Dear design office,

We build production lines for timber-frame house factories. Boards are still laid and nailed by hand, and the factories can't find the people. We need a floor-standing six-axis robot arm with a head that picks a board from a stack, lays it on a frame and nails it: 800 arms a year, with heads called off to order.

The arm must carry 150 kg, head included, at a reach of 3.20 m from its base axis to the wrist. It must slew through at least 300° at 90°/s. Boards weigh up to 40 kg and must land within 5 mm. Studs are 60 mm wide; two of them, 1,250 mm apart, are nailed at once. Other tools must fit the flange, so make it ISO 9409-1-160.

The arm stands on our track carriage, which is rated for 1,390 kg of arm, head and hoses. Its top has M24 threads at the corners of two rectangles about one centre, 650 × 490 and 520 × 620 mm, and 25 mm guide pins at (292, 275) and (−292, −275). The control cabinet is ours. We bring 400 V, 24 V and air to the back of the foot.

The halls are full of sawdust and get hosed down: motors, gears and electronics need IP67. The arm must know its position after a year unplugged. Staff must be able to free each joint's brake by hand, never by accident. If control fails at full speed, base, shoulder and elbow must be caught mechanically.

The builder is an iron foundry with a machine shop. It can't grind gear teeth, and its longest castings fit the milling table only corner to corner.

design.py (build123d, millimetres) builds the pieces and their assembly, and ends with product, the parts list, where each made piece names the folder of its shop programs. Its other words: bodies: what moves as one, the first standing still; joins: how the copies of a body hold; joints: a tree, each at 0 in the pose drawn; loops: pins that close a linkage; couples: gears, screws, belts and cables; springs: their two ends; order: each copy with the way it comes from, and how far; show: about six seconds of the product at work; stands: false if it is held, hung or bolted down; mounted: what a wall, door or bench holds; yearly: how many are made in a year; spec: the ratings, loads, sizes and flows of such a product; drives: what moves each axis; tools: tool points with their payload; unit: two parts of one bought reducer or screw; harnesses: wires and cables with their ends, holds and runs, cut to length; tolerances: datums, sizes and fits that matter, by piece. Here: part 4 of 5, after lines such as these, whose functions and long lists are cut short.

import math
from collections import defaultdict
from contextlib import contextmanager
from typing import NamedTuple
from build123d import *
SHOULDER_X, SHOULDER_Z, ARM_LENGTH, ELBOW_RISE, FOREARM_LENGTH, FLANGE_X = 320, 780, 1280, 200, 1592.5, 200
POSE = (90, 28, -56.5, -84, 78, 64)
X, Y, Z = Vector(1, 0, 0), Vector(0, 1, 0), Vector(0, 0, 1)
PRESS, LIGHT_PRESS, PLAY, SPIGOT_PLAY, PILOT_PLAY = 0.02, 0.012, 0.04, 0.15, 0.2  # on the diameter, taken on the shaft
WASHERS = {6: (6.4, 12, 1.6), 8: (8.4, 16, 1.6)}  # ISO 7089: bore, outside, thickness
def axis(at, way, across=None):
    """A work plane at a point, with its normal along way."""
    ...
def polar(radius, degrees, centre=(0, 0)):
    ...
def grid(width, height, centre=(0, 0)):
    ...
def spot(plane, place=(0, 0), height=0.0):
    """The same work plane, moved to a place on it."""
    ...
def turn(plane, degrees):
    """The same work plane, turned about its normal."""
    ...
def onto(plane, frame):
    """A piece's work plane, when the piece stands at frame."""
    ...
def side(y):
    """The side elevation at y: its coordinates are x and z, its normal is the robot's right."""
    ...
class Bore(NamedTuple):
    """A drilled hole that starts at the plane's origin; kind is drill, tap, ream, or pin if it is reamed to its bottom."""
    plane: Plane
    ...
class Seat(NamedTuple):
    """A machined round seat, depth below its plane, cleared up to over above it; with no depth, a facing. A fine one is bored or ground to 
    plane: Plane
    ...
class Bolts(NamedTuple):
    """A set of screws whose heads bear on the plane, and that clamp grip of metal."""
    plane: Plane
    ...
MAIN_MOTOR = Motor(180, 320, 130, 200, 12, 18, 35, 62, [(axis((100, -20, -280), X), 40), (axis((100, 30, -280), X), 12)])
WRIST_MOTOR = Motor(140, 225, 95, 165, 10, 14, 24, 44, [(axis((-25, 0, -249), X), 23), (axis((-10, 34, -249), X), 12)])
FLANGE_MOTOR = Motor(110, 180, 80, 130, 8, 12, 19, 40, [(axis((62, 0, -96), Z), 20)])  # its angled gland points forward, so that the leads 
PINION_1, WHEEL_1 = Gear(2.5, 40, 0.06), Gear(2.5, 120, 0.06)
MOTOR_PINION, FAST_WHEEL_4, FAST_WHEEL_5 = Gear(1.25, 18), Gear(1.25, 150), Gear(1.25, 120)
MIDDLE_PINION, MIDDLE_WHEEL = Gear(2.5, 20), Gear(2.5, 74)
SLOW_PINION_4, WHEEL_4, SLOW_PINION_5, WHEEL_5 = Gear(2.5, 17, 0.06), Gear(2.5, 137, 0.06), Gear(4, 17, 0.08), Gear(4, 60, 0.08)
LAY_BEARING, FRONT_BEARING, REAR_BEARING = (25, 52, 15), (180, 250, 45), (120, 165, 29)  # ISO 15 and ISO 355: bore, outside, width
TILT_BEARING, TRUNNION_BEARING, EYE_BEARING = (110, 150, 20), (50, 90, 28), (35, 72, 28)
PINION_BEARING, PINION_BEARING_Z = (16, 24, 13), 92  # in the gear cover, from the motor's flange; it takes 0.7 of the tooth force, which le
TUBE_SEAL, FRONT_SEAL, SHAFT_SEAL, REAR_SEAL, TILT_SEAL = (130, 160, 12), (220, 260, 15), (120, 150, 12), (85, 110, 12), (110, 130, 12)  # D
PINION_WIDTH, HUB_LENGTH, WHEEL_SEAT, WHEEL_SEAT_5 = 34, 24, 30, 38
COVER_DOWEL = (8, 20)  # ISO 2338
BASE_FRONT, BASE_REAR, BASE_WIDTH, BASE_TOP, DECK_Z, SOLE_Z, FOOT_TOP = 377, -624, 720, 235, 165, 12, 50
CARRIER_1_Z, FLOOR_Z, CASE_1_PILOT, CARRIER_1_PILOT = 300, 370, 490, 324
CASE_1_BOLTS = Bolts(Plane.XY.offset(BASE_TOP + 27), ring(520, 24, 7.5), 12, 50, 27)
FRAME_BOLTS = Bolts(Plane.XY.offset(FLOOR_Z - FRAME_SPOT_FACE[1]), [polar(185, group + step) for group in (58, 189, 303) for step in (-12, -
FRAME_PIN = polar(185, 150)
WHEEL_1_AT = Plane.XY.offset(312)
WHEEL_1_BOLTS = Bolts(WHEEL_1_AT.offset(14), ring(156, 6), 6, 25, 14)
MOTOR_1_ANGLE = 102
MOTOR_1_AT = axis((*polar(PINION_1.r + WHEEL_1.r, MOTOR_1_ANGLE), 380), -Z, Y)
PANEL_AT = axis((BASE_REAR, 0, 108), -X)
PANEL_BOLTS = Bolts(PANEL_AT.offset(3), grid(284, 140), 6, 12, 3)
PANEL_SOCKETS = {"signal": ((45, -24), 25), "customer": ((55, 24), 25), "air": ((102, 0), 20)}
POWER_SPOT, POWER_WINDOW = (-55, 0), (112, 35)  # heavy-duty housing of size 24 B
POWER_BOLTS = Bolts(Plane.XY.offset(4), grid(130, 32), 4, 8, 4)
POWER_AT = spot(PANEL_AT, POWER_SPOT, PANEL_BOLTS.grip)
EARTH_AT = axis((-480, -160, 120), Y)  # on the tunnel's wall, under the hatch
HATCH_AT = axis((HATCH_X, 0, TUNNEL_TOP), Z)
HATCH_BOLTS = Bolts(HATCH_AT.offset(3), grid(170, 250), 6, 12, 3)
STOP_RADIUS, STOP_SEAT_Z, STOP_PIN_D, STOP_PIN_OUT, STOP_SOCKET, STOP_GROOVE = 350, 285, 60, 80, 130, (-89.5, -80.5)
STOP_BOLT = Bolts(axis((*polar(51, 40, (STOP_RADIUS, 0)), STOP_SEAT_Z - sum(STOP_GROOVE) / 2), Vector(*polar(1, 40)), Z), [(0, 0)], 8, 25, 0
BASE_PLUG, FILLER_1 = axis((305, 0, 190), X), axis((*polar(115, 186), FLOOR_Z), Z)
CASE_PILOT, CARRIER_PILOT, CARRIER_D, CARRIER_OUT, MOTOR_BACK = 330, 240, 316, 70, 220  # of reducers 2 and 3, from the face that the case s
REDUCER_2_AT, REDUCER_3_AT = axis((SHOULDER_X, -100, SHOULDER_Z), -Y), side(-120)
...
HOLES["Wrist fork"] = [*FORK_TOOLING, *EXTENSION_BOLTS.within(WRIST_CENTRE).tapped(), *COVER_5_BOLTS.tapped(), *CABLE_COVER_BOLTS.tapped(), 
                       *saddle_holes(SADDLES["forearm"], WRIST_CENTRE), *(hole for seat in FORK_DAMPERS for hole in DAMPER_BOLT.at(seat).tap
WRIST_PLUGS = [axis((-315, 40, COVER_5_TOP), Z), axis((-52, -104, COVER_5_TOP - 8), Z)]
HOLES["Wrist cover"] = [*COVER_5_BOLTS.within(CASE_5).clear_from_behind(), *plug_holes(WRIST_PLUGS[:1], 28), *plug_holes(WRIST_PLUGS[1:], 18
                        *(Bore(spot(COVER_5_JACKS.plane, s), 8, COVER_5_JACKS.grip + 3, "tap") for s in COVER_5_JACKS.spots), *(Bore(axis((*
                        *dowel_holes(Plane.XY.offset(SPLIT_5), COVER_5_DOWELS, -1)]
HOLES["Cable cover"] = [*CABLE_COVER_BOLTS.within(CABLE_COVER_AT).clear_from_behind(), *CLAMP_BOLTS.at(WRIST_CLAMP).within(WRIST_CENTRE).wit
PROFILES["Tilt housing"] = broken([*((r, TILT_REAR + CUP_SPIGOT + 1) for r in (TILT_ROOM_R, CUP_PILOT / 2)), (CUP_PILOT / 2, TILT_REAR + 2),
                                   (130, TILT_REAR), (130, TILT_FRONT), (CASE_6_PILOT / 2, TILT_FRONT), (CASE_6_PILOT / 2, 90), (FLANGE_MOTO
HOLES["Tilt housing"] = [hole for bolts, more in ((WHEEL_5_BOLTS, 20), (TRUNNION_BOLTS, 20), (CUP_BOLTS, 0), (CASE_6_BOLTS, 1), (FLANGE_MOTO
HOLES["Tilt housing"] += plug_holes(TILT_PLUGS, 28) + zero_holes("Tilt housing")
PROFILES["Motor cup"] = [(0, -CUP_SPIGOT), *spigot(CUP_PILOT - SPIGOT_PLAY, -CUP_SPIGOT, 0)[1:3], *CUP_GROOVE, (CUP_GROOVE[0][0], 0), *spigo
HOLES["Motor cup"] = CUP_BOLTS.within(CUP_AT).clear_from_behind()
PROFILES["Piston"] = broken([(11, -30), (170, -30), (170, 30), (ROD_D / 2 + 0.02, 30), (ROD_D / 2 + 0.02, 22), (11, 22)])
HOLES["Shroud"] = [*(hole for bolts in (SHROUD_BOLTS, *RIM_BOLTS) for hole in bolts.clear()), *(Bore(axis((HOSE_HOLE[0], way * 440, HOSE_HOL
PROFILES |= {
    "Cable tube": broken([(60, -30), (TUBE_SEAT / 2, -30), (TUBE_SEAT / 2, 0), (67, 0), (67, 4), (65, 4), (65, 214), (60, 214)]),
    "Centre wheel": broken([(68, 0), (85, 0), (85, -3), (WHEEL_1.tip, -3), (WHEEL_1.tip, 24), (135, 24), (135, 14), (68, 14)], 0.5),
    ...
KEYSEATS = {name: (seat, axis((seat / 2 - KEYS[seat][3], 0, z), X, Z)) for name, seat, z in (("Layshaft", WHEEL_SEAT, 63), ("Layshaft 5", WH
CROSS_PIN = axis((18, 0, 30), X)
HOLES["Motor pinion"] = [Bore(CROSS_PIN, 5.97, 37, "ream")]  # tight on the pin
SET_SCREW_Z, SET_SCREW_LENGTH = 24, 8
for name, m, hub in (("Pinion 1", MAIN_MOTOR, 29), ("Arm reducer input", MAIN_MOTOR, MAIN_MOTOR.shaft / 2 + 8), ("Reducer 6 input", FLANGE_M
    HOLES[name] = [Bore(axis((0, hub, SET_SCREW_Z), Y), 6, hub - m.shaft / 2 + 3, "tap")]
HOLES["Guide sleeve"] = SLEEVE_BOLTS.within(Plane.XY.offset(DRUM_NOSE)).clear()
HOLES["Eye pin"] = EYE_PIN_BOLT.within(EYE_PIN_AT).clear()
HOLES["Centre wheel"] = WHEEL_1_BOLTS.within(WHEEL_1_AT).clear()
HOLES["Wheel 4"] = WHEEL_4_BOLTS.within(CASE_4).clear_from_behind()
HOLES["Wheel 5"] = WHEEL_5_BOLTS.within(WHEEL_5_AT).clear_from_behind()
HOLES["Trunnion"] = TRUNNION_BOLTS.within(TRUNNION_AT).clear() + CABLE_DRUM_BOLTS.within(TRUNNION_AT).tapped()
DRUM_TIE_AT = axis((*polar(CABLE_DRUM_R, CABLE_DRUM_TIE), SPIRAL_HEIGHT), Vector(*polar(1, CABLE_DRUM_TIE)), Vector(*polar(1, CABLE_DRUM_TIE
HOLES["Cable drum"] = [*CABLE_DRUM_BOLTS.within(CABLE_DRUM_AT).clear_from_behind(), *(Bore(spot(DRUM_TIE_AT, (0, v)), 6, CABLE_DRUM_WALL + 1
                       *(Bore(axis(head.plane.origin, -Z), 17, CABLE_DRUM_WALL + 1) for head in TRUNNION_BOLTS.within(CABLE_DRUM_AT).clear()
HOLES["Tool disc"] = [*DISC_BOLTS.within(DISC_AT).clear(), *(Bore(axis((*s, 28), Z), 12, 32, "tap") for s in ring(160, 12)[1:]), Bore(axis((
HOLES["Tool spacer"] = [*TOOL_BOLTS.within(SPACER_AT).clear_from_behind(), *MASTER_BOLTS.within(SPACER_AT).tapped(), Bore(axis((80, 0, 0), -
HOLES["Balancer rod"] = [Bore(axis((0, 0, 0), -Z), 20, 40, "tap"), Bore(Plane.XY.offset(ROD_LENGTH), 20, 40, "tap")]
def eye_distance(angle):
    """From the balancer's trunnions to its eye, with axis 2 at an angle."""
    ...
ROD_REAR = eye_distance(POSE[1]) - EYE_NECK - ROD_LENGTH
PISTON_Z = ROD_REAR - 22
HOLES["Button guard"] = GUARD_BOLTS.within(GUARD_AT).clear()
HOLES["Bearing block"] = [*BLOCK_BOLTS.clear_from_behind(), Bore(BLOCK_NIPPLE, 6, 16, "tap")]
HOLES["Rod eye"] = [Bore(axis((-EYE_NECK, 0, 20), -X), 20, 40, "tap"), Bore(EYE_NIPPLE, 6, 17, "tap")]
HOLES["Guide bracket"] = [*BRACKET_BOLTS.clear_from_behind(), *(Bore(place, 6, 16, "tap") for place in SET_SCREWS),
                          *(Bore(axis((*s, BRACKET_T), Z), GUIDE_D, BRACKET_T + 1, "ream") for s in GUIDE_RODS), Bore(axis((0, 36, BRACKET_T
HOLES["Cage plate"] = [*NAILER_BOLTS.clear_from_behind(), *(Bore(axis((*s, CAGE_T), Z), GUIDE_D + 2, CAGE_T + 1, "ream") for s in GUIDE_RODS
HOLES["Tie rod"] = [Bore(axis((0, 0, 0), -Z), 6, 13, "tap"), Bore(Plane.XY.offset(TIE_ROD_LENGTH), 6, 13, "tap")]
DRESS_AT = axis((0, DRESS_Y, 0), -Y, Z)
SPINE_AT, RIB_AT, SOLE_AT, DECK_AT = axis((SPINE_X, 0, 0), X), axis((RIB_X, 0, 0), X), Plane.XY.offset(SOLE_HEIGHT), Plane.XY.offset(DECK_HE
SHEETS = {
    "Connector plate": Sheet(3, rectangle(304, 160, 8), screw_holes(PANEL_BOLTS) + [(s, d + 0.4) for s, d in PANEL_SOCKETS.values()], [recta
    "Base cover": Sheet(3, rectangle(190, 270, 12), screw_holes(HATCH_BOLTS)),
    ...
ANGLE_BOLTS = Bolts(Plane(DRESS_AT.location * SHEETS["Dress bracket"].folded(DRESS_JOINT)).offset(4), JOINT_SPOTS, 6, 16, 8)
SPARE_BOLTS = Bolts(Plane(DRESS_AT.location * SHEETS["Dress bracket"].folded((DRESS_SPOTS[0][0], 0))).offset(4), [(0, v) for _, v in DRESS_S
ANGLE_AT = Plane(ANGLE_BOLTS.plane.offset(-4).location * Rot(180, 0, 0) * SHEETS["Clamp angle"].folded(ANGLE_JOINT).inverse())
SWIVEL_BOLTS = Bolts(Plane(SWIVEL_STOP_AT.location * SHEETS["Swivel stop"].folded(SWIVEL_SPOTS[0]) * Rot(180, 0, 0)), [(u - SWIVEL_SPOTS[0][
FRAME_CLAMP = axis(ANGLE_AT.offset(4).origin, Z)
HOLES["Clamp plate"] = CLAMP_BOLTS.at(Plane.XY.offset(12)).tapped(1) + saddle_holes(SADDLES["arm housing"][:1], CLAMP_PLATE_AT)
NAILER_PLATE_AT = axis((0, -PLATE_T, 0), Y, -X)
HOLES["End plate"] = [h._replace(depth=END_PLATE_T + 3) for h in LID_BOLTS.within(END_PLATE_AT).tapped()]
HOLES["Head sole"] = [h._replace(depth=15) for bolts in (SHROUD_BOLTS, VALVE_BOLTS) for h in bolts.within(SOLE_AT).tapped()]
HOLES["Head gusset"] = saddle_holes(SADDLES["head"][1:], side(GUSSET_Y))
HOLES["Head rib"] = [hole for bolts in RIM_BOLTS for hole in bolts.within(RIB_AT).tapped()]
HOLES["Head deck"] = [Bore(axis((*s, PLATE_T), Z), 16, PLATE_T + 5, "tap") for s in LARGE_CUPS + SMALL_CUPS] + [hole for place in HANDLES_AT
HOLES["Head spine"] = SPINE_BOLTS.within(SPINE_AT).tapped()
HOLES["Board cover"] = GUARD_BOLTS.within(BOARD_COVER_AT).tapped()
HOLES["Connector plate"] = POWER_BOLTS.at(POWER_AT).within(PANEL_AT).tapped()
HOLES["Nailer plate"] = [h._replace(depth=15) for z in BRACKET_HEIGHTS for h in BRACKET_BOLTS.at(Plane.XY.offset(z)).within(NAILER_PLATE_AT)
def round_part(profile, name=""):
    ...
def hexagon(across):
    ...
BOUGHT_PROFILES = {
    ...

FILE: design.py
    "Reducer 6 case": [(66, -32), ((CASE_6_PILOT - PLAY) / 2, -32), *grooved(CASE_6_PILOT, PLAY, -8), ((CASE_6_PILOT - PLAY) / 2, 0), (TILT_R, 0), (TILT_R, 20), (80, 20), (80, 43), (66, 43), (66, 20), (72, 20), (72, 0), (66, 0)],
    "Reducer 6 carrier": [(12, -22), (65.9, -22), (65.9, 0.05), (71.95, 0.05), (71.95, 19.95), (65.9, 19.95), (65.9, 47), (19.98, 47), (19.98, 53), (0, 53), (0, 10), (12, 10)],
    "Changer master": [(0, -5), (62.48, -5), (62.48, 0), (100, 0), (100, 15), (94, 15), (94, 63), (100, 63), (100, MASTER_LENGTH), (0, MASTER_LENGTH)],
    "Swivel ring": [(100.2, 8), (132, 8, 3), (132, 70, 3), (100.2, 70), (100.2, 62.9), (94.1, 62.9), (94.1, 15.1), (100.2, 15.1)],
    "Changer plate": [(0, MASTER_LENGTH), (100, MASTER_LENGTH), (100, CHANGER_LENGTH), (49.7, CHANGER_LENGTH), (49.7, CHANGER_LENGTH + 6), (0, CHANGER_LENGTH + 6)],
    "Large cup": [(3, -24), (8, -24), (8, 0), (30, 0), (30, 8), (75, 12), (88, 22, 4), (74, 32, 3), (116, 60), (112, 62), (60, 36), (3, 34)],
    "Small cup": [(3, -24), (8, -24), (8, 0), (16, 0), (16, 12), (42, 34), (39, 36), (3, 20)],
    "Grommet": [(13, -2), (GROMMET_D / 2, -2), (34, -0.5), (34, 0), (GROMMET_D / 2, 0), (GROMMET_D / 2, 15), (36, 15), (36, 18), (24, 18), (13, 5)],
    "Wrist grommet": [(9.2, -BULKHEAD_T - 4), (BULKHEAD_HOLE / 2 - 1, -BULKHEAD_T - 4), (BULKHEAD_HOLE / 2 + 1.5, -BULKHEAD_T - 0.5), (BULKHEAD_HOLE / 2 + 1.5, -BULKHEAD_T), (BULKHEAD_HOLE / 2, -BULKHEAD_T),
                      (BULKHEAD_HOLE / 2, 0), (29, 0), (29, 3), (9.2, 3)],
    "Button cap": [(5, -5), (9, -5), (9, -3), (7, -3), (7, 0), (9, 0), (8, 5, 3), (0, 5), (0, -12.7), (2.5, -12.7), (2.5, 2), (5, 2)],  # of its stroke of 3, 1.3 is play over the switch
    "Rod wiper": [(ROD_D / 2 + 1, 0), (ROD_WIPER[1] / 2 + 0.1, 0), (ROD_WIPER[1] / 2 + 0.1, 5), (ROD_D / 2 + 2, 5), (ROD_D / 2 - 0.3, ROD_WIPER[2]), (ROD_D / 2 - 0.3, 6)],
    "Cylinder": [(0, -14), (5, -14), (5, 0), (19, 0), (19, 80), (5.03, 80), (5.03, 72), (16, 72), (16, 9), (0, 9)],
    "Cylinder rod": [(0, 54), (15.95, 54), (15.95, 62), (5, 62), (5, 142), (0, 142)],
}
HOLES["Reducer 1 case"], HOLES["Reducer 1 input"] = CASE_1_BOLTS.clear(), WHEEL_1_BOLTS.tapped()
HOLES["Reducer 1 carrier"] = FRAME_BOLTS.tapped() + [Bore(spot(Plane.XY, FRAME_PIN, CARRIER_1_Z), CARRIER_DOWEL[0], CARRIER_DOWEL[1] / 2, "pin")]
HOLES["Arm reducer case"], HOLES["Arm reducer carrier"] = CASE_BOLTS.clear(), CARRIER_BOLTS.tapped() + [Bore(spot(Plane.XY, s, CARRIER_OUT), CARRIER_DOWEL[0], CARRIER_DOWEL[1] / 2, "pin") for s in CARRIER_DOWELS]
HOLES["Reducer 6 case"], HOLES["Reducer 6 carrier"] = CASE_6_BOLTS.within(REDUCER_6_AT).clear(), DISC_BOLTS.within(REDUCER_6_AT).tapped()
HOLES["Changer master"], HOLES["Changer plate"] = MASTER_BOLTS.within(CHANGER_AT).clear(), SPINE_BOLTS.within(CHANGER_AT).clear()
HOLES["Handle"] = HANDLE_BOLTS.tapped()
HOLES["Nailer"] = NAILER_BOLTS.at(axis((0, -NAILER_Y, CAGE_HEIGHTS[0]), Z)).tapped()
HOLES["Swivel ring"] = SWIVEL_BOLTS.within(CHANGER_AT).tapped()


def make_bought(name):
    return round_part(BOUGHT_PROFILES[name], name)


def make_changer_half(name, bolts):
    with BuildPart() as half:
        add(make_bought(name))
        machine(bolts.within(CHANGER_AT).sunk(MASTER_LENGTH))
    return half.part


def make_swivel_ring():
    """The changer's standing part, with the ports of the hose package."""
    with BuildPart() as swivel:
        turned(BOUGHT_PROFILES["Swivel ring"])
        slab(rounded(70, 44, 8), -45, 0, Plane(CHANGER_AT.location.inverse() * SWIVEL_PORT.location))
        machine([Seat(SWIVEL_BOLTS.within(CHANGER_AT).plane.offset(-SWIVEL_BOLTS.grip), 100, over=5)])
        drill(HOLES["Swivel ring"])
    return swivel.part


def make_socket(d):
    """A bulkhead socket; its thread points to -z."""
    return round_part([(0, -22), (d / 2, -22), (d / 2, 0), (d / 2 + 6, 0), (d / 2 + 6, 5), (d / 2, 5), (d / 2, 26), (d / 2 - 3, 26), (d / 2 - 3, 10), (0, 10)])


def make_power_socket():
    with BuildPart() as socket:
        slab(rounded(140, 43, 4), 0, POWER_BOLTS.grip)
        slab(rounded(120, 43, 5), 0, 29)
        slab(rounded(POWER_WINDOW[0] - 1, POWER_WINDOW[1] - 1, 3), -22, 0)
        slab(rounded(*POWER_WINDOW, 3), 14, 29, mode=Mode.SUBTRACT)
        drill(POWER_BOLTS.clear())
    return socket.part


def make_spacer(length):
    with BuildPart() as spacer:
        slab(hexagon(7), -length, 0)
        disc(4, -length - 6, -length)
        disc(4, -8, 0, mode=Mode.SUBTRACT)
    return spacer.part


def make_battery():
    with BuildPart() as battery:
        slab(rounded(120, 40, 5), 0, 3)
        slab(rounded(84, 40, 5), 0, 38, edge=2)
        drill(BATTERY_BOLTS.clear())
    return battery.part


def make_conduit_clamp():
    """Its two halves are drawn as one"""
    with BuildPart() as clamp:
        centre = axis((0, 0, CLAMP_RISE), X)
        turned(broken([(0, -CLAMP_WIDTH / 2), (60, -CLAMP_WIDTH / 2), (60, CLAMP_WIDTH / 2), (0, CLAMP_WIDTH / 2)], 3), centre)
        slab(rounded(CLAMP_WIDTH - 8, 134, 10), 0, CLAMP_BOLTS.grip)
        disc(CONDUIT_D, -CLAMP_WIDTH, CLAMP_WIDTH, centre, mode=Mode.SUBTRACT)
        latch = Plane.XY.offset(CLAMP_RISE + 63)
        slab(rounded(22, 34, 5), -10, 0, latch)
        disc(13, -3, 0, latch, bore=10, mode=Mode.SUBTRACT)
        slab(hexagon(5), -3, 0, latch, Mode.SUBTRACT)
        for x in (-CLAMP_WIDTH / 2, CLAMP_WIDTH / 2):  # the seam between the halves
            block((x - 2, x + 2), (-61, 61), (CLAMP_RISE - 0.6, CLAMP_RISE + 0.6), Mode.SUBTRACT)
        machine(CLAMP_BOLTS.sunk(50))
        drill(CLAMP_BOLTS.clear())
    return clamp.part


def make_conduit_ring():
    with BuildPart() as holder:
        centre = axis((0, 0, CLAMP_RISE), X)
        turned([(0, -22), (49, -22, 6), (49, 22, 6), (0, 22)], centre)
        disc(28, 0, CLAMP_RISE)
        disc(CONDUIT_D + 2, -30, 30, centre, mode=Mode.SUBTRACT)
        machine(RING_BOLT.within(RING_AT).sunk(120))
        drill(RING_BOLT.within(RING_AT).clear())
    return holder.part


def make_valve_terminal():
    with BuildPart() as valves:
        slab(rounded(*VALVE_FLANGE, 6), 0, 6)
        slab(rounded(120, 200, 5), 6, 160, edge=3)
        for place in [(-75, 40), (-75, 120), *((y, 80) for y in (-75, -30, 10, 50))]:
            disc(22, -8, 1, spot(axis((60, 0, 0), X, -Y), (place[0], -place[1])), mode=Mode.SUBTRACT)
        for place in [(x, z) for x in (-28, 28) for z in (40, 80, 120)]:
            disc(22, -8, 1, axis((place[0], 100, place[1]), Y), mode=Mode.SUBTRACT)
        for y, z in grid(80, 104, (-10, 80)):  # the heads of its cover's screws
            disc(10, 0, 2, axis((60, y, z), X))
            slab(hexagon(4), 0, 2, axis((60, y, z), X), Mode.SUBTRACT)
        drill(Bolts(Plane.XY.offset(6), VALVE_BOLTS.spots, 8, 20, 6).clear())
    return valves.part


def make_nailer():
    """A pneumatic coil nailer; its nose points to +z and its magazine to -x."""
    low, high = CAGE_HEIGHTS[0] + CAGE_T, CAGE_HEIGHTS[1]
    with BuildPart() as nailer:
        turned([(0, low - 72), (47.8, low - 72, 18), (47.8, low), (56, low), (56, low + 70, 10), (52, low + 90, 10), (52, high), (47.8, high), (47.8, high + CAGE_T), (18, high + 40), (13, high + 110), (8, high + 112), (8, high + 140), (0, high + 140)])
        slab(rounded(130, 30, 5, (-100, 0)), high - 60, high - 12)
        slab(rounded(190, 44, 14, (-135, 0)), low + 14, low + 58, edge=10)
        turned([(0, -105), (74, -105, 12), (74, 30, 12), (0, 30)], axis((-165, 0, high), Z))
        slab(rounded(24, 137, 8), low, low + 18)
        drill(HOLES["Nailer"])
    return nailer.part


# ================================================================ assembly
def meshing(gear, phase, direction, mate):
    """The angle of a mate that lies in a direction from a gear whose tooth stands at phase."""
    return direction + 180 + 180 / mate.teeth + (direction - phase) * gear.teeth / mate.teeth


FRAMES = {"base": Rot(0, 0, -POSE[0]), "frame": Location()}
FRAMES["lower arm"] = FRAMES["frame"] * Pos(SHOULDER_X, 0, SHOULDER_Z) * Rot(0, POSE[1], 0)
FRAMES["arm housing"] = FRAMES["lower arm"] * Pos(0, 0, ARM_LENGTH) * Rot(0, POSE[2], 0)
FRAMES["forearm"] = FRAMES["arm housing"] * Pos(0, 0, ELBOW_RISE) * Rot(POSE[3], 0, 0)
FRAMES["wrist"] = FRAMES["forearm"] * WRIST_CENTRE.location
FRAMES["tilt"] = FRAMES["wrist"] * Rot(0, POSE[4], 0)
FRAMES["head"] = FRAMES["tilt"] * Rot(POSE[5], 0, 0)
PIVOT, EYE = (FRAMES["frame"] * Pos(TRUNNION_X, BALANCER_Y, TRUNNION_Z)).position, (FRAMES["lower arm"] * Pos(-EAR_RADIUS, BALANCER_Y, 0)).position
FRAMES["drum"] = axis(PIVOT, (EYE - PIVOT).normalized(), Y).location
FRAMES |= {f"nailer {k + 1}": FRAMES["head"] * place.location for k, place in enumerate(NAILERS_AT)}
PLACES, BODIES, JOINS, ORDER, SCREW_SIZES = defaultdict(list), defaultdict(list), [], [], {}

class Fitter:
    """Places copies on a link, and keeps their bodies, joins and order of assembly."""
    steps = [ORDER]

    def __init__(self, frame, body=None):
        self.frame, self.body = FRAMES[frame], body or frame

    def at(self, plane):
        return Plane(self.frame * plane.location)

    def place(self, piece, plane=Plane.XY, body=None):
        PLACES[piece].append(self.frame * plane.location)
        BODIES[body or self.body].append(copy := f"{piece}-{len(PLACES[piece])}")
        return copy

    def put(self, copies, plane, travel, then=()):
        """One step: the copies come in against the plane's normal, or along it if travel is negative; then: their further way out."""
        way = {"from": list(self.at(plane).z_dir * math.copysign(1, travel)), "travel": abs(travel)} if travel else {}
        if then:
            way = {"path": [list((self.frame * Pos(move)).position - self.frame.position) for move in (plane.z_dir * travel, *then)]}
        self.steps[-1].append({"put": copies, **way})
        return copies

    def fit(self, piece, plane=Plane.XY, travel=0, body=None, **joins):
        copy, = self.put([self.place(piece, plane, body)], plane, travel)
        JOINS.extend([copy, other, how] for how, other in joins.items())
        return copy

    @contextmanager
    def aside(self, group, plane, travel):
        self.steps.append([])
        yield
        self.steps[-2].append({"group": group, "steps": self.steps[-1]})
        self.steps.pop()
        self.put(["@" + group], plane, travel)

    def screw(self, bolts, body=None, at_once=50, then=()):
        SCREW_SIZES[piece := f"Screw M{bolts.d}x{bolts.length}"] = bolts.d, bolts.length
        for k in range(0, len(bolts.spots), at_once):
            self.put([self.place(piece, spot(bolts.plane, s), body) for s in bolts.spots[k:k + at_once]], bolts.plane, bolts.length + 2, then)

    def screw_on_washers(self, bolts):
        self.put([self.place(f"Washer M{bolts.d}", spot(bolts.plane, s)) for s in bolts.spots], bolts.plane, 10)
        self.screw(bolts._replace(plane=bolts.plane.offset(WASHERS[bolts.d][2])))

    def bearing(self, name, plane, travel, housing, inner_body, outer_body=None):
        """The rings go in together, even those of a bearing that comes apart"""
        inner, outer = self.put([self.place(name + " inner", plane, inner_body), self.place(name + " outer", plane, outer_body)], plane, travel)
        JOINS.append([outer, housing, "press"])
        return inner

    def motor(self, number, kind, m, plane, pinion, phase=0.0):
        """The pinion sits k6 in H7: a key drives it and a set screw keeps it on, or a cross pin does both."""
        rotor_body, turned_plane = f"rotor {number}", turn(plane, phase)
        with self.aside(f"motor {number}", plane, -m.length - 30):
            self.put([self.place(kind + " motor", plane), self.place(kind + " rotor", turned_plane, rotor_body),
                      self.place(kind + " brake", plane.offset(-round(0.8 * m.length))), self.place(kind + " resolver", plane.offset(10 - m.length))], plane, 0)
            self.fit(kind + " O-ring", plane.offset(4), m.shaft_length)
            gear = self.fit(pinion, turned_plane, m.shaft_length, rotor_body)
            if m is WRIST_MOTOR:
                self.fit("Cross pin", Plane(turned_plane.location * CROSS_PIN.offset(-36).location), 40, rotor_body, press=gear)
            else:
                self.fit("Set screw", Plane(turned_plane.location * axis((0, m.shaft / 2 + SET_SCREW_LENGTH, SET_SCREW_Z), Y).location), 14, rotor_body)
        self.screw(m.bolts.at(plane))

    def diamond_pin(self, kind, plane, centre, place):
        """Its relief is turned toward the pilot or dowel at centre."""
        self.fit(kind + " diamond pin", turn(spot(plane, place), math.degrees(math.atan2(place[1] - centre[1], place[0] - centre[0]))), 20)

    def dowels(self, kind, plane, first, second):
        self.fit(kind + " dowel", spot(plane, first), 20)
        self.diamond_pin(kind, plane, first, second)

    def reducer(self, number, kind, plane, driven, driven_plane, travel):
        with self.aside(f"reducer {number}", plane, travel):
            self.put([self.place(kind + " case", plane), driven.place(kind + " carrier", driven_plane)], plane, 0)
            self.fit(kind + " O-ring", plane.offset(-8), -40)
            if kind == "Arm reducer":
                driven.dowels("Carrier", driven_plane.offset(CARRIER_OUT - CARRIER_DOWEL[1] / 2), *CARRIER_DOWELS)

    def outer_rings(self, housing, floor, shafts, way=1):
        """Presses the layshafts' outer rings to the floors of their seats; way is -1 in a cover."""
        for shaft in shafts:
            self.fit("Lay bearing outer", axis(spot(floor, shaft).origin, floor.z_dir * way), 60, press=housing)

    def layshaft(self, body, shaft, wheel, hub_z, plane):
        """A pinion shaft with its keyed wheel and the inner rings of its bearings."""
        seat, floor = KEYSEATS[shaft]
        with self.aside(body, plane, 100):
            pinion = self.fit(shaft, plane, 0, body)
            self.fit("Key" if seat == WHEEL_SEAT else "Key 5", onto(floor, plane), 20, body)
            self.fit(wheel, plane.offset(hub_z), -60 if shaft == "Middle shaft" else 60, body, press=pinion)
            for shaft_end in (plane, axis(plane.offset(PROFILES[shaft][-1][1]).origin, -plane.z_dir)):
                self.fit("Lay bearing inner", shaft_end, -20, body, press=pinion)

    def gear_cover(self, cover, case, split, roof, shafts, pinion, dowels, bolts):
        """The cover is bedded in sealant; its dowels and the chamfers of the races lead it on."""
        self.dowels("Cover", case.offset(split - COVER_DOWEL[1] / 2), *dowels)
        with self.aside(cover.lower(), case, 80):
            casting = self.fit(cover, case)
            self.outer_rings(casting, case.offset(roof + LAY_BEARING[2]), shafts, -1)
            self.fit("Pinion bearing", spot(case, pinion, PINION_BEARING_Z), -30, press=casting)
        self.screw(bolts)

    def saddles(self):
        for place in SADDLES[self.body]:
            self.fit("Cable saddle", place, 15)
            self.screw(SADDLE_BOLT.at(place))

    def clamp(self, place):
        self.fit("Conduit clamp", place, 40)
        self.screw(CLAMP_BOLTS.at(place))

    def damper(self, place):
        with self.aside(f"damper {len(PLACES['Damper']) + 1}", place, 20):
            self.fit("Damper", place, 10, overmould=self.fit("Damper plate", place))
        self.fit("Damper screw", DAMPER_BOLT.at(place).plane, 40)

    def plugs(self, places, frame=Plane.XY):
        for place in places:
            self.fit("Oil plug", onto(place, frame), 20)


base, frame, arm, housing, forearm, tilt, head, drum = map(Fitter, ("base", "frame", "lower arm", "arm housing", "forearm", "tilt", "head", "drum"))
wrist = Fitter("wrist", "forearm")


def assemble_axis_1():
    base.fit("Base")
    base.saddles()
    base.plugs([BASE_PLUG])
    base.fit("Washer M8", EARTH_AT, 10)
    base.fit("Earth screw", EARTH_AT.offset(WASHERS[8][2]), 14)
    base.fit("Cable tube", Plane.XY.offset(DECK_Z + 1), 150, press="Base-1")
    base.put([base.place("Reducer 1 case"), frame.place("Reducer 1 carrier"), frame.place("Reducer 1 input", body="input 1")], Plane.XY, 250)
    base.screw(CASE_1_BOLTS)
    frame.fit("Centre wheel", WHEEL_1_AT, 90, "input 1")
    frame.screw(WHEEL_1_BOLTS, "input 1")
    frame.diamond_pin("Carrier", Plane.XY.offset(CARRIER_1_Z - CARRIER_DOWEL[1] / 2), (0, 0), FRAME_PIN)
    with frame.aside("frame", Plane.XY, 150):
        frame.fit("Frame")
        frame.fit("Tube seal", axis((0, 0, 362), -Z), 80, press="Frame-1")
        frame.fit("Stop pin", STOP_AT, STOP_SOCKET + 5)
        frame.screw(STOP_BOLT)
    frame.screw(FRAME_BOLTS, then=[Z * 700])
    frame.motor(1, "Main", MAIN_MOTOR, MOTOR_1_AT, "Pinion 1", 90 - meshing(WHEEL_1, 0, MOTOR_1_ANGLE, PINION_1))
    frame.saddles()
    frame.fit("Cable stand", STAND_AT, 20)
    frame.screw(STAND_BOLTS)
    frame.plugs([*FRAME_PLUGS, FILLER_1])
    for seat in FRAME_DAMPERS:
        frame.damper(seat)


def assemble_axes_2_and_3():
    frame.reducer(2, "Arm reducer", REDUCER_2_AT, arm, SHOULDER_FACE, 100)
    frame.screw(CASE_BOLTS.at(REDUCER_2_AT))
    arm.put([arm.place("Lower arm")], SHOULDER_FACE, 150)
    arm.screw(CARRIER_BOLTS.at(SHOULDER_FACE))
    frame.motor(2, "Main", MAIN_MOTOR, MOTOR_2_AT, "Arm reducer input")
    with housing.aside("arm housing", REDUCER_3_AT, -150):
        housing.fit("Arm housing")
        housing.plugs(ELBOW_PLUGS)
        housing.reducer(3, "Arm reducer", REDUCER_3_AT, arm, ELBOW_FACE, 130)
        housing.screw(CASE_BOLTS.at(REDUCER_3_AT))
    arm.screw(CARRIER_BOLTS.at(ELBOW_FACE))
    housing.motor(3, "Main", MAIN_MOTOR, MOTOR_3_AT, "Arm reducer input")
    arm.damper(ARM_DAMPER)
    housing.damper(HOUSING_DAMPER)
    arm.saddles()


def assemble_axis_4():
    housing.fit("Grease seal", FOREARM_AXIS.offset(GREASE_SEAL_X), 100, press="Arm housing-1")
    housing.fit("Grease nipple", NOSE_NIPPLE, 10)
    housing.fit("Blanking screw", NOSE_VENT, 12)
    front = housing.bearing("Front bearing", FOREARM_AXIS.offset(FRONT_BEARING_X), 80, "Arm housing-1", "forearm")
    housing.fit("Front seal", axis(NOSE.offset(FRONT_SEAL[2] - FRONT_SEAL_DEPTH).origin, -X), -30, press="Arm housing-1")
    with forearm.aside("forearm shaft", ALONG_FOREARM, 620):
        forearm.fit("Forearm tube", ALONG_FOREARM)
        forearm.fit("Forearm shaft", ALONG_FOREARM, -20)
        forearm.screw(SHAFT_BOLTS)
    housing.fit("Shaft seal", REAR_BEARING_AT.offset(-SHAFT_SEAL[2] - 1), 90, press="Arm housing-1")
    rear = housing.bearing("Rear bearing", REAR_BEARING_AT, 80, "Arm housing-1", "forearm")
    housing.fit("Shim 4", CASE_4.offset(FLOOR_4), 40, "forearm")
    JOINS.extend([[front, "Forearm tube-1", "press"], [rear, "Forearm shaft-1", "press"]])
    lay = meshing(WHEEL_4, -POSE[3], LAY_4_ANGLE, SLOW_PINION_4)
    floor = CASE_4.offset(FLOOR_4 - LAY_BEARING[2])
    housing.outer_rings("Arm housing-1", floor, [LAY_4])
    forearm.fit("Wheel 4", WHEEL_4_AT, 60)
    forearm.screw(WHEEL_4_BOLTS.within(CASE_4).at(WHEEL_4_AT))
    housing.layshaft("layshaft 4", "Layshaft", "Fast wheel 4", 51, turn(spot(floor, LAY_4), lay))
    housing.motor(4, "Wrist", WRIST_MOTOR, MOTOR_4_AT, "Motor pinion", 90 + meshing(FAST_WHEEL_4, lay, MOTOR_4_ANGLE, MOTOR_PINION))
    housing.gear_cover("Gear cover", CASE_4, SPLIT_4, ROOF_4, [LAY_4], PINION_4, COVER_4_DOWELS, COVER_4_BOLTS)
    housing.fit("Rear seal", axis(CASE_4.offset(COVER_4_TOP - 1).origin, X), -30, press="Gear cover-1")
    housing.plugs(COVER_4_PLUGS, CASE_4)
    housing.fit("Clamp plate", CLAMP_PLATE_AT, 20)
    housing.screw(CLAMP_PLATE_BOLTS)
    housing.saddles()
    forearm.fit("Extension", ALONG_FOREARM, 30)
    forearm.screw(TUBE_BOLTS, at_once=6)


def tilt_journal(piece, plane, cheek, shim=False):
    """The bearing is pressed onto its journal on the bench. The fork's cheek is warmed to 70 C, which opens its seat by 0.16, and both slide in without a load on the balls."""
    with tilt.aside(piece.lower(), plane, 90):
        journal = tilt.fit(piece, plane)
        if shim:
            tilt.fit("Shim 5", plane.offset(38), -50)
        JOINS.append([wrist.bearing("Tilt bearing", cheek.offset(TILT_SEAL[2]), -50, "Wrist fork-1", "tilt"), journal, "press"])


def assemble_wrist():
    with wrist.aside("fork", ALONG_FOREARM, 30):
        wrist.fit("Wrist fork")
        for holes in (FORK_TOOLING[:4], FORK_TOOLING[4:]):
            wrist.put([wrist.place("Blanking screw", hole.plane) for hole in holes], holes[0].plane, 12)
        forearm.saddles()
        for seat in FORK_DAMPERS:
            wrist.damper(seat)
    forearm.screw(EXTENSION_BOLTS, at_once=6)
    for cheek in CHEEKS:
        wrist.fit("Tilt seal", cheek, 80, press="Wrist fork-1")
    with wrist.aside("axis 6", ALONG_FOREARM, 320):
        tilt.fit("Tilt housing", ALONG_FOREARM)
        tilt.plugs(TILT_PLUGS, ALONG_FOREARM)
        tilt.reducer(6, "Reducer 6", REDUCER_6_AT, head, REDUCER_6_AT, 50)
        tilt.screw(CASE_6_BOLTS._replace(spots=CASE_6_BOLTS.spots[2:]))
    tilt_journal("Trunnion", TRUNNION_AT, CHEEKS[1], shim=True)
    tilt.screw(TRUNNION_BOLTS)
    tilt.fit("Cable drum", CABLE_DRUM_AT, 70)
    tilt.screw_on_washers(CABLE_DRUM_BOLTS)
    tilt.motor(6, "Flange", FLANGE_MOTOR, MOTOR_6_AT, "Reducer 6 input")
    with tilt.aside("motor cup", CUP_AT, 90):
        tilt.fit("Motor cup", CUP_AT)
        tilt.fit("Cup O-ring", CUP_AT.offset(-CUP_SPIGOT / 2), -20)
    tilt.screw(CUP_BOLTS)
    lay = meshing(WHEEL_5, -POSE[4], 180, SLOW_PINION_5)
    middle = meshing(MIDDLE_WHEEL, lay, 180, MIDDLE_PINION)
    floor = CASE_5.offset(FLOOR_5 - LAY_BEARING[2])
    wrist.outer_rings("Wrist fork-1", floor, [MIDDLE_5, LAY_5])
    tilt_journal("Wheel 5", WHEEL_5_AT, CHEEKS[0])
    tilt.screw(WHEEL_5_BOLTS)
    wrist.layshaft("middle shaft 5", "Middle shaft", "Fast wheel 5", 23, turn(spot(floor, MIDDLE_5), middle))
    wrist.layshaft("layshaft 5", "Layshaft 5", "Middle wheel", 51, turn(spot(floor, LAY_5), lay))
    wrist.motor(5, "Wrist", WRIST_MOTOR, MOTOR_5_AT, "Motor pinion", 180 + meshing(FAST_WHEEL_5, middle, 180, MOTOR_PINION))
    wrist.gear_cover("Wrist cover", CASE_5, SPLIT_5, ROOF_5, [MIDDLE_5, LAY_5], PINION_5, COVER_5_DOWELS, COVER_5_BOLTS)
    wrist.plugs(WRIST_PLUGS, CASE_5)
    tilt.fit("Swivel stop", SWIVEL_STOP_AT, 40)
    tilt.screw(SWIVEL_STOP_BOLTS)
    head.fit("Tool disc", DISC_AT, 200)
    head.screw(DISC_BOLTS)


def assemble_balancer():
    """A ram holds the piston against the springs, through the end plate, until the eye is pinned; the springs go in at their fitted length"""
    eye = axis((0, 0, eye_distance(POSE[1])), X, Z)
    with drum.aside("balancer", Plane.XY, -350):
        drum.fit("Balancer drum")
        with drum.aside("guide", nose := Plane.XY.offset(DRUM_NOSE), 150):
            drum.fit("Guide sleeve", nose)
            for z, travel in ((SLEEVE_END + 1, -50), (WIPER_Z - 1 - ROD_BUSH[1], 90)):
                drum.fit("Rod bush", nose.offset(z), travel, press="Guide sleeve-1")
            drum.fit("Rod wiper", nose.offset(WIPER_Z), 50, press="Guide sleeve-1")
        drum.screw(SLEEVE_BOLTS)
        for k, spring in enumerate(SPRINGS):
            drum.fit(spring, axis((0, 0, SPRING_SEAT + k * SPRING_STEP), -Z), 600)
        with drum.aside("piston", Plane.XY, -700):
            drum.fit("Balancer rod", Plane.XY.offset(ROD_REAR), 0, "rod")
            drum.fit("Piston", Plane.XY.offset(PISTON_Z), -20, "rod")
            drum.screw(Bolts(axis((0, 0, PISTON_Z), -Z), [(0, 0)], 20, 55, 22), "rod")  # once it is tight, its socket is filled with epoxy resin
        drum.fit("Rod stud", Plane.XY.offset(ROD_REAR + ROD_LENGTH + 35), 40, "rod")
        drum.put([drum.place("Rod eye", eye.offset(-20), "rod")], Plane.XY, 40)
        drum.bearing("Eye bearing", eye.offset(-EYE_BEARING[2] / 2), 40, "Rod eye-1", "lower arm", "rod")
        drum.fit("Grease nipple", onto(EYE_NIPPLE, eye.offset(-20)), 10, "rod")
        for way in (1, -1):
            drum.fit("Eye spacer", axis(eye.origin, X * way).offset(EYE_BEARING[2] / 2), 20, "lower arm")
        drum.fit("End plate", END_PLATE_AT, 20)
        drum.put([drum.place("Shear screw", spot(END_BOLTS.plane, s)) for s in END_BOLTS.spots], END_BOLTS.plane, END_BOLTS.length + 2)
        for k, place in enumerate(BLOCKS_AT):
            with frame.aside(f"bearing block {k + 1}", place, 40):  # the bearing is pressed into the block on the bench; warmed to 80 C, both slide onto the trunnion
                JOINS.append([frame.bearing("Trunnion bearing", place, -40, frame.fit("Bearing block", place), "drum"), "Balancer drum-1", "press"])
            frame.fit("Grease nipple", onto(BLOCK_NIPPLE, place), 10)
    for place in BLOCKS_AT:
        frame.screw(BLOCK_BOLTS.at(place))
    arm.fit("Eye pin", EYE_PIN_AT, 130)
    arm.screw(EYE_PIN_BOLT)
    drum.fit("Balancer lid", END_BOLTS.plane, 20)
    drum.screw(LID_BOLTS)


def assemble_electrics():
    frame.fit("Battery", BATTERY_AT, 140)
    frame.screw(BATTERY_BOLTS.at(BATTERY_AT))
    for board, size, place, spacer in (("Measurement board", MEASURE_BOARD, MEASURE_AT, "Short spacer"), ("Brake board", BRAKE_BOARD, BRAKE_AT, "Long spacer")):
        frame.put([frame.place(spacer, spot(place, s)) for s in board_spots(size)], place, 20)
        frame.fit(board, place, 130)
        frame.screw(Bolts(place.offset(BOARD_T), board_spots(size), 4, 8, BOARD_T))
    with base.aside("connector plate", PANEL_AT, 40):
        base.fit("Connector plate", PANEL_AT)
        base.fit("Power socket", POWER_AT, 30)
        base.screw(POWER_BOLTS.at(POWER_AT))
        for name, (place, d) in PANEL_SOCKETS.items():
            base.fit(f"{name.capitalize()} socket", spot(PANEL_AT, place, 3), 30)
            base.fit(f"Lock nut M{d}", spot(PANEL_AT, place, -6), -30)
    base.screw(PANEL_BOLTS)


def assemble_head():
    head.fit("Flange dowel", spot(SPACER_AT, (80, 0), -15), 20)
    head.fit("Tool spacer", SPACER_AT, 160)
    head.screw(TOOL_BOLTS)
    head.put([head.place("Changer master", CHANGER_AT), tilt.place("Swivel ring", CHANGER_AT)], CHANGER_AT, 80)
    head.screw(MASTER_BOLTS, then=[X * MASTER_LENGTH])
    tilt.screw(SWIVEL_BOLTS)
    nailers = [Fitter(f"nailer {k}", "head") for k in (1, 2)]
    with head.aside("head", SPACER_AT, 100):
        head.fit("Head deck", DECK_AT)
        head.put([head.place("Head spine", SPINE_AT)], DECK_AT, -20)
        head.fit("Head sole", SOLE_AT, -20, weld="Head spine-1")
        for y in (GUSSET_Y, PLATE_T - GUSSET_Y):
            JOINS.append([head.fit("Head gusset", side(y), -math.copysign(20, y), weld="Head spine-1"), "Head deck-1", "weld"])
        head.fit("Head rib", RIB_AT, 20, weld="Head deck-1")
        JOINS.extend([["Head spine-1", "Head deck-1", "weld"], ["Head rib-1", "Head gusset-1", "weld"], ["Head rib-1", "Head gusset-2", "weld"]])
        for nailer in nailers:
            nailer.fit("Nailer plate", NAILER_PLATE_AT, 20, weld="Head deck-1")
        head.saddles()
        for k, nailer in enumerate(nailers):
            assemble_nailer(nailer, f"nailer {k + 1}", 180 * (1 - k))
        head.put([head.place(cup, spot(DECK_AT, s, PLATE_T)) for cup, spots in (("Large cup", LARGE_CUPS), ("Small cup", SMALL_CUPS)) for s in spots], DECK_AT, 30)
        head.put([head.place("Cup nut", spot(DECK_AT, s, -8)) for s in LARGE_CUPS + SMALL_CUPS], DECK_AT, -20)
        for place in HANDLES_AT:
            head.fit("Handle", place, 10)
            head.screw(HANDLE_BOLTS.at(place))
        head.fit("Valve terminal", VALVES_AT, 20)
        head.screw(VALVE_BOLTS)
        head.fit("Shroud", Plane.XY, -1000)
        for bolts in (SHROUD_BOLTS, *RIM_BOLTS):
            head.screw_on_washers(bolts)
        head.fit("Changer plate", CHANGER_AT, -80)
        head.screw(SPINE_BOLTS, then=[X * -50])

def assemble_nailer(fitter, body, magazine):
    level = Plane.XY.offset

    def bracket(height):
        fitter.fit("Guide bracket", level(height), 460 - height)
        fitter.screw(BRACKET_BOLTS.at(level(height)))

    def set_screws(height):
        fitter.put([fitter.place("Set screw", Plane(level(height).location * place.offset(-4).location)) for place in SET_SCREWS], BRACKET_BOLTS.plane, 14)

    def cage_plate(height):
        with fitter.aside(f"{body} plate {height}", Plane.XY, 560 - height):
            plate = fitter.fit("Cage plate", level(height), 0, body)
            for s in GUIDE_RODS:
                fitter.fit("Guide bush", spot(level(height), s), 25, body, press=plate)

    bracket(BRACKET_HEIGHTS[0])
    on_foot = spot(level(BRACKET_HEIGHTS[0] + BRACKET_T), (0, 36))
    fitter.put([fitter.place("Cylinder", on_foot), fitter.place("Cylinder rod", on_foot, body)], on_foot, 20)
    cage_plate(CAGE_HEIGHTS[0])
    for s in GUIDE_RODS:
        fitter.fit("Guide rod", spot(level(BRACKET_HEIGHTS[0]), s), 200)
    bracket(BRACKET_HEIGHTS[1])
    for height in BRACKET_HEIGHTS[:2]:
        set_screws(height)
    fitter.put([fitter.place("Tie rod", spot(level(CAGE_HEIGHTS[0] + CAGE_T), s), body) for s in TIE_RODS], Plane.XY, 20)
    fitter.screw(Bolts(axis((0, 0, CAGE_HEIGHTS[0]), -Z, -X), TIE_RODS, 6, 30, CAGE_T), body)
    fitter.fit("Nailer", turn(spot(Plane.XY, (0, NAILER_Y)), magazine), 260, body)
    fitter.screw(NAILER_BOLTS.at(level(CAGE_HEIGHTS[0])), body)
    cage_plate(CAGE_HEIGHTS[1])
    fitter.screw(Bolts(level(CAGE_HEIGHTS[1] + CAGE_T), TIE_RODS, 6, 30, CAGE_T), body)
    bracket(BRACKET_HEIGHTS[2])
    set_screws(BRACKET_HEIGHTS[2])


def assemble_hose_holders():
    frame.fit("Dress bracket", DRESS_AT, 30)
    frame.screw(DRESS_BOLTS)
    frame.screw(SPARE_BOLTS)
    frame.put([frame.place("Nut M8", spot(SPARE_BOLTS.plane, s, -10.8)) for s in SPARE_BOLTS.spots], SPARE_BOLTS.plane, -14)
    frame.put([frame.place("Clamp angle", ANGLE_AT)], ANGLE_AT, 30)
    frame.screw(ANGLE_BOLTS)
    frame.put([frame.place("Nut M6", spot(ANGLE_BOLTS.plane, s, -13.2)) for s in ANGLE_BOLTS.spots], ANGLE_BOLTS.plane, -12)
    frame.clamp(FRAME_CLAMP)
    frame.put([frame.place("Nut M8", spot(FRAME_CLAMP, s, -10.8)) for s in CLAMP_BOLTS.spots], FRAME_CLAMP, -12)
    arm.fit("Conduit ring", RING_AT, 20)
    arm.screw(RING_BOLT)
    for fitter, places in ((arm, ARM_CLAMPS), (housing, [HOUSING_CLAMP]), (forearm, [FOREARM_CLAMP, WRIST_CLAMP])):
        for place in places:
            fitter.clamp(place)
    housing.fit("Hose plate", HOSE_PLATE_AT, 20)
    housing.screw(HOSE_PLATE_BOLTS)


def close(*covers):
    for fitter, piece, place, bolts in covers:
        fitter.fit(piece, place, 90)
        fitter.screw(bolts)


assemble_axis_1()
assemble_axes_2_and_3()
assemble_axis_4()
assemble_wrist()
assemble_balancer()
assemble_electrics()
frame.fit("Grommet", GROMMET_AT, 25, snap="Frame-1")
frame.fit("Board gasket", RECESS_AT, 30)
wrist.put([wrist.place("Wrist grommet", BULKHEAD_AT)], BULKHEAD_AT, 80, [Y * 200])
JOINS.append(["Wrist grommet-1", "Wrist fork-1", "snap"])
wrist.fit("Wrist gasket", CABLE_SIDE, 40)
close((wrist, "Cable cover", CABLE_COVER_AT, CABLE_COVER_BOLTS), (frame, "Board cover", BOARD_COVER_AT, RECESS_BOLTS))
housing.fit("Rear cap", CAP_AT, 90)
housing.screw_on_washers(CAP_BOLTS)
for button in BUTTONS:
    frame.fit("Button cap", spot(GUARD_AT, button), 10, snap="Board cover-1")
close((frame, "Button guard", GUARD_AT, GUARD_BOLTS))
assemble_hose_holders()
assemble_head()
close((forearm, "Tube lid", TUBE_LID_AT, TUBE_LID_BOLTS), (base, "Base cover", HATCH_AT, HATCH_BOLTS))


# ================================================================ wiring
# The controller stands in a cabinet of its own; its rails come in at the base. Each of its two stop contactors breaks the drives and RELEASE, the brakes' own current.
#   400 V from six inverters   power socket 1-24    one screened 4-core cable to each motor's 630 V power plug, with its earth: 17 A (1), 19.5 A (2, 3), 7.5 A (4, 5), 4.5 A (6)
#   protective earth           power socket 30      to the earth screw of the base
#   24 V 5 A for the brakes    power socket 25-29   to the brake board; from there a 4-core cable to each power plug, for brake and thermistor. +24VB feeds a brake only while its button is held
#   24 V battery, in a power cut  power socket 25, 26  on a plug of its own, in place of the cabinet's; it feeds the buttons alone
#   24 V 0.3 A and RS-422      signal socket        to the measurement board; from there a screened 6-core cable to each resolver's own plug, with the screen on its shell
#   7.2 V battery              measurement board    keeps the revolution counts: 0.5 mA, which is about two years
# All moving cables are torsion cable for 360 degrees a metre each way; axis 1 asks 320 of them, where they hang loose, and axis 4 asks 230
# Axis 5 twists nothing: it bends the leads of motor 6 in their spiral round the cable drum
#   24 V 2 A and bus, and air  customer sockets     through the hose package and the swivel to the head's valve terminal, which feeds cups, cylinders and nailers
MEASURE_LINK, BRAKE_LINK = ["+24V", "GND", "TX_P", "TX_N", "RX_P", "RX_N"], ["+24VB", "0VB", "RELEASE", "PTC0", "PTC6"]
MOTOR_AMPS, BRAKE_AMPS = (17, 19.5, 19.5, 7.5, 7.5, 4.5), (1, 1, 1, 0.6, 0.6, 0.4)
COLOURS, PHASE_COLOURS = ("brown", "white", "green", "yellow", "grey", "pink"), ("black", "brown", "grey", "green-yellow")


def resolver_nets(k):
    return ["EXC_P", "EXC_N", f"SIN{k}", "MID", f"COS{k}", "MID"]


def brake_nets(k):
    return [f"LIFT{k}", "0VB", f"PTC{k - 1}", f"PTC{k}"]


def plug_pins(k, cores, pins):
    """The pins of the k-th cable in a two-row plug; each pair lies across the rows."""
    return [k * cores // 2 + column + 1 + row * pins // 2 for column in range(cores // 2) for row in (0, 1)]


def end(fitter, plane, on, by, **more):
    place = fitter.at(plane)
    return {"on": on, "by": by, "at": list(place.origin), "out": list(place.z_dir), **more}


def panel_end(name, by):
    return end(base, axis(spot(PANEL_AT, PANEL_SOCKETS[name][0], -19).origin, X), "Connector plate-1", by, drawn=f"{name.capitalize()} socket-1")


def motor_ends(number, fitter, copy, m, plane, leaves=None):
    """Power, brake and thermistor share a plug with a seal for two cables; the resolver has its own."""
    angled = {"exit": list(fitter.at(axis((0, 0, 0), leaves)).z_dir)} if leaves else {}
    return {f"{name} {number}": end(fitter, onto(mouth, plane), copy, f"M{d} 8", keyed="coded insert", **angled) for name, (mouth, d) in zip(("motor", "resolver"), m.sockets)}


def cheek_plugs(mate):
    """Motor 6 is plugged in under the cable cover."""
    return {name: {"by": by, "at": led(wrist, (-255, 166, z))[0], "out": list(wrist.at(axis((0, 0, 0), X if mate == "Arm" else -X)).z_dir), "mates": f"{mate}.{name}", "body": "forearm"}
            for name, by, z in (("motor 6", "M17 9", -54), ("resolver 6", "M12 8", -74))}


def hold(fitter, plane, rise, **how):
    place = fitter.at(plane.offset(rise))
    return {"at": list(place.origin), "along": list(place.x_dir), **how}


def tied(fitter, k, bundle_d):
    """A cable tie on a link's k-th saddle."""
    saddle = [copy for copy in BODIES[fitter.body] if copy.startswith("Cable saddle")][k]
    return hold(fitter, SADDLES[fitter.body][k], SADDLE_RISE + bundle_d / 2, tie=saddle)


def on_sheet(name, plane, place):
    return Plane(plane.location * SHEETS[name].folded(place))


def led(fitter, *points):
    return [list((fitter.frame * Pos(point)).position) for point in points]


def cable(kind, d, start, finish, nets, start_pins, first_pin, amps, colours=COLOURS):
    amps = [*amps, *[0.01] * len(nets)]
    return {"kind": kind, "d": d, "from": start, "to": finish, "cores": [[net, str(pin), str(first_pin + k), colours[k], amps[k]] for k, (net, pin) in enumerate(zip(nets, start_pins))]}


def motor_cables(k):
    motor, (section, d) = f"motor {k + 1}", (6, 13.5) if k < 3 else (1.5, 8.5) if k < 5 else (0.75, 6.9)
    return [cable(f"4x{section} screened torsion robot cable 600 V", d, "power", motor, [f"{phase}{k + 1}" for phase in "UVW"] + ["PE"], range(4 * k + 1, 4 * k + 5), 1, [MOTOR_AMPS[k]] * 3, PHASE_COLOURS),
            cable("4x0.34 torsion robot cable 600 V", 5.2, "brakes", motor, brake_nets(k + 1), plug_pins(k, 4, 24), 5, [BRAKE_AMPS[k]] * 2),
            cable("6x0.14 screened torsion robot cable, twisted pairs", 5, f"resolvers {k // 3 + 1}", f"resolver {k + 1}", resolver_nets(k + 1), plug_pins(k % 3, 6, 18), 1, [])]


def own_leads(k):
    """The same three cables, out of the motor's gland; inside the closed metal wrist the power lead needs no screen, and bends more easily without."""
    power, *others = motor_cables(k)
    leads = [{**power, "kind": "4x0.75 torsion robot cable 600 V", "d": 6.4}, *others]
    return [{**c, "from": "gland", "cores": [[net, str(first + n), *rest] for n, (net, _, *rest) in enumerate(c["cores"])]} for c, first in zip(leads, (1, 5, 9))]


def round_drum(*rows):
    """Points about the cable drum, as radius, angle and height."""
    return led(tilt, *(spot(CABLE_DRUM_AT, polar(radius, angle), height).origin for radius, angle, height in rows))


def bound(*via):
    return {"via": list(via), "cover": "ties"}


def in_conduit(*via):
    return {"via": list(via), "cover": f"conduit {CONDUIT_BORE}"}


ARM_HARNESS = {
    "name": "Arm", "after": "@connector plate",
    "ends": {"power": end(base, axis(POWER_AT.offset(-22).origin, X), "Connector plate-1", "heavy-duty 30", drawn="Power socket-1", amps=40, mm2=6), "signal": panel_end("signal", "M23 6"),
             "earth": end(base, axis(EARTH_AT.origin, X), "Earth screw-1", "ring M8", row=list(base.at(EARTH_AT).z_dir)),
             **{name: {"board": "Measurement board-1", "ref": f"J{k}", "keyed": "label"} for k, name in enumerate(("link", "resolvers 1", "resolvers 2"), 1)},
             **{name: {"board": "Brake board-1", "ref": f"J{k}"} for k, name in enumerate(("release", "brakes"), 1)},
             **motor_ends(1, frame, "Main motor-1", MAIN_MOTOR, MOTOR_1_AT, Z), **motor_ends(2, frame, "Main motor-2", MAIN_MOTOR, MOTOR_2_AT, -Y),
             **motor_ends(3, housing, "Main motor-3", MAIN_MOTOR, MOTOR_3_AT, -Y), **motor_ends(4, housing, "Wrist motor-1", WRIST_MOTOR, MOTOR_4_AT),
             **motor_ends(5, wrist, "Wrist motor-2", WRIST_MOTOR, MOTOR_5_AT), **cheek_plugs("Motor 6 leads")},
    "holds": {"base": tied(base, 0, 36), "frame": tied(frame, 0, 36), "recess": hold(frame, axis(GROMMET_AT.offset(-13).origin, Z), 0),
              "stand": hold(frame, on_sheet("Cable stand", STAND_AT, (STAND_TIE, 0)), 22, tie="Cable stand-1"), "shoulder": tied(arm, 0, 34), "elbow": tied(arm, 1, 30),
              "plate": tied(housing, 0, 30), "rail": tied(housing, 1, 30), "cap": tied(housing, 2, 19), "neck": hold(wrist, axis(BULKHEAD_AT.offset(-BULKHEAD_T / 2).origin, Z), 0, by="Wrist grommet-1", after="Wrist grommet-1")},
    "runs": [bound("power", 280, "base"), ["signal", 280, "base"], ["base", 235, "earth"],
             ["base", 1100, *led(base, (-250, -22, 130), (-150, -15, 80), (-60, -10, 80), (0, -10, 160)), *led(frame, (10, -5, 400)), "frame"],
             *(["frame", length, *led(frame, (10, 15, 800), (0, 100, 850), (x, 260, 840), (x, 335, 760)), plug] for plug, x, length in (("motor 1", -62, 600), ("resolver 1", -12, 610))),
             *(["frame", length, *led(frame, (20, 15, 800), (50, 110, 845), (150, 240, z)), plug] for plug, z, length in (("motor 2", 815, 555), ("resolver 2", 770, 595))),
             bound("frame", 455, *led(frame, (-10, -7, 775), (-65, -7, 775), (-80, -5, 690), (-70, 30, 630), (-105, 72, 615)), "recess"),
             ["recess", 125, *led(frame, (-205, 100, 600)), "link"], bound("recess", 230, *led(frame, (-240, 105, 620), (-320, 115, 620)), "resolvers 1"),
             bound("recess", 235, *led(frame, (-240, 110, 595), (-320, 115, 580)), "resolvers 2"), ["recess", 165, *led(frame, (-215, 125, 620)), "release"],
             bound("recess", 245, *led(frame, (-240, 120, 610), (-315, 148, 635)), "brakes"),
             bound("frame", 880, *led(frame, (25, -40, 800), (58, -110, 790), (68, -135, 600), (25, -140, 470), (40, -225, 420)), "stand"),
             bound("stand", 450, *led(frame, (170, -385, 630), (250, -335, 690), (305, -250, 765)), "shoulder"),
             bound("shoulder", 1215, *led(arm, (40, -240, 300), (60, -250, 650), (10, -256, 1050)), "elbow"),
             bound("elbow", 800, *led(arm, (-10, -290, 1340)), *led(housing, (40, -330, 190), (130, -310, 320)), "plate"),
             bound("plate", 325, *led(housing, (180, -80, 368), (110, 10, 382)), "rail"),
             *(["rail", length, *led(housing, (115, 190, 340), (150, 200, 180), (140, 240, z)), plug] for plug, z, length in (("motor 3", 10, 590), ("resolver 3", 60, 555))),
             *(["rail", length, *led(housing, (55, 190, 410)), plug] for plug, length in (("motor 4", 185), ("resolver 4", 265))),
             bound("rail", 945, *led(housing, (85, 190, 330), (50, 190, 190), (-100, 170, 110), (-170, 130, -50), (-280, 100, -110), (-350, 85, -40)), "cap"),
             ["cap", 1635, *led(housing, (-380, 35, 105), (-385, 18, 155), (-335, 8, 180), (0, 5, 185)), *led(forearm, (400, -10, 0), (800, 0, 0)), "neck"],
             *(["neck", length, *led(wrist, (-485, 60, z / 3), (-478, 125, z / 2), (-435, 170, z)), plug] for plug, z, length in (("motor 5", 0, 255), ("resolver 5", -34, 285), ("motor 6", -44, 365), ("resolver 6", -54, 380)))],
    "cables": [*(c for k in range(6) for c in motor_cables(k)), cable("6x0.14 screened torsion robot cable, twisted pairs", 5, "signal", "link", MEASURE_LINK, range(1, 7), 1, [0.3, 0.3]),
               cable("5x0.75 torsion robot cable", 7, "power", "release", BRAKE_LINK, range(25, 30), 1, [sum(BRAKE_AMPS)] * 3)],
    "wires": [["PE", "power.30", "earth.1", "6 mm2 green-yellow"]],
}
MOTOR_6_LEADS = {
    "name": "Motor 6 leads", "after": "@motor 6",
    "ends": {"gland": end(tilt, onto(FLANGE_MOTOR.sockets[0][0], MOTOR_6_AT), "Flange motor-1", "lead"), **cheek_plugs("Arm")},
    "holds": {"cheek": tied(forearm, 0, 12), "drum": hold(tilt, onto(DRUM_TIE_AT, CABLE_DRUM_AT), 6, tie="Cable drum-1")},
    "runs": [["motor 6", 110, "cheek"], ["resolver 6", 110, "cheek"], ["gland", 215, *led(tilt, (-8, 95, 0)), *round_drum((20, -60, 5), (42, 15, 28)), "drum"],
             ["drum", 765, *round_drum(*((radius, 115 + 44 * k, SPIRAL_HEIGHT) for k, radius in enumerate((78, 100, 113, 117, 117, 115, 110, 106)))), "cheek"]],
    "cables": own_leads(5),
}
BATTERY_LEAD = {
    "name": "Battery lead", "after": "Measurement board-1",
    "ends": {"pack": end(frame, axis(spot(BATTERY_AT, (-10, -20), 30).origin, -X), "Battery-1", "lead"), "board": {"board": "Measurement board-1", "ref": "J4"}},
    "runs": [["pack", 105, *led(frame, (-240, 92, 665)), "board"]],
    "wires": [["VBAT", "pack.1", "board.1", "AWG22 red", 0.1], ["GND", "pack.2", "board.2", "AWG22 black", 0.1]],
}


def air_hose(start, finish):
    return {"kind": "blue PU air hose, 12.5 bore", "d": 19, "from": start, "to": finish}


def bus_cable(start, finish):
    return cable("4x0.75 screened torsion robot cable, twisted pairs", 6.9, start, finish, ["+24VC", "BUS_A", "0VC", "BUS_B"], range(1, 5), 1, [2, 0.05, 2])


HOSE_PACKAGE = {
    "name": "Hose package", "after": "@head",
    "ends": {"air": panel_end("air", "fitting"), "bus": panel_end("customer", "M23 4"),
             "swivel air": end(tilt, spot(SWIVEL_PORT, (-15, 0)), "Swivel ring-1", "fitting"), "swivel bus": end(tilt, spot(SWIVEL_PORT, (15, 0)), "Swivel ring-1", "M12 4")},
    "holds": {"base": tied(base, 1, 27), "frame": tied(frame, 1, 27), "bracket": hold(frame, on_sheet("Dress bracket", DRESS_AT, (1060, 535)), 18, tie="Dress bracket-1"),
              "plate": hold(housing, on_sheet("Hose plate", HOSE_PLATE_AT, (155, 0)), 18, tie="Hose plate-1"), "swivel": hold(tilt, axis(SWIVEL_PORT.offset(110).origin, Z, SWIVEL_PORT.z_dir), 0),
              **{f"clamp {k}": hold(fitter, place, CLAMP_RISE, by=f"Conduit clamp-{k}")
                 for k, (fitter, place) in enumerate(zip((frame, arm, arm, housing, forearm, forearm), (FRAME_CLAMP, *ARM_CLAMPS, HOUSING_CLAMP, FOREARM_CLAMP, WRIST_CLAMP)), 1)}},
    "runs": [["air", 280, "base"], ["bus", 275, "base"],
             ["base", 1450, *led(base, (-250, 55, 125), (-150, 45, 75), (-50, 35, 75), (10, 28, 160)), *led(frame, (-25, 15, 400), (-35, 5, 600), (-35, 12, 820), (-100, 55, 860)), "frame"],
             ["frame", 800, *led(frame, (-330, 40, 870), (-440, -80, 950), (-520, -300, 975)), "bracket"],
             bound("bracket", 620, *led(frame, (-490, -640, 940), (-400, -610, 835), (-280, -505, 745)), "clamp 1"),
             in_conduit("clamp 1", 1000, *led(frame, (34, -480, 698), (185, -465, 717), (310, -445, 798)), *led(arm, (31, -428, 277)), "clamp 2"),
             in_conduit("clamp 2", 506, "clamp 3"),
             in_conduit("clamp 3", 1040, *led(arm, (-14, -440, 1156), (-81, -460, 1337), (-110, -460, 1520), (-140, -350, 1700)), "clamp 4"),
             bound("clamp 4", 1075, *led(housing, (305, 60, 380), (325, 190, 230), (345, 170, 0), (335, 105, -170), (255, 20, -260)), "plate"),
             ["plate", 2510, *led(housing, (-100, 50, -270), (-380, 110, -200), (-490, 90, -90), (-510, 45, 70), (-480, 15, 180), (-400, 0, 212), (0, 0, 212)),
              *led(forearm, (380, 25, 0), (500, 110, 0), (660, 165, 0)), "clamp 5"],
             in_conduit("clamp 5", 548, "clamp 6"),
             {"via": ["clamp 6", 570, *led(wrist, (-50, 310, 0), (20, 375, -90), (40, 340, -200)), "swivel"], "cover": "sleeve"},
             ["swivel", 112, "swivel air"], ["swivel", 72, "swivel bus"]],
    "cables": [air_hose("air", "swivel air"), bus_cable("bus", "swivel bus")],
}


def tool_lead(name, by, kind, angle, y, length):
    """From the changer's tool side to the valve terminal."""
    out = Vector(0, *polar(1, angle))
    return {"name": name, "after": "@head", "runs": [{"via": ["changer", length, "valves"], "cover": "braid"}], "cables": [kind("changer", "valves")],
            "ends": {"changer": end(head, axis(CHANGER_AT.offset(MASTER_LENGTH + 12).origin + out * 100, out), "Changer plate-1", by),
                     "valves": end(head, axis((VALVES_AT.origin.X - 60, y, SHROUD[0][0] - 80), -X), "Valve terminal-1", by)}}
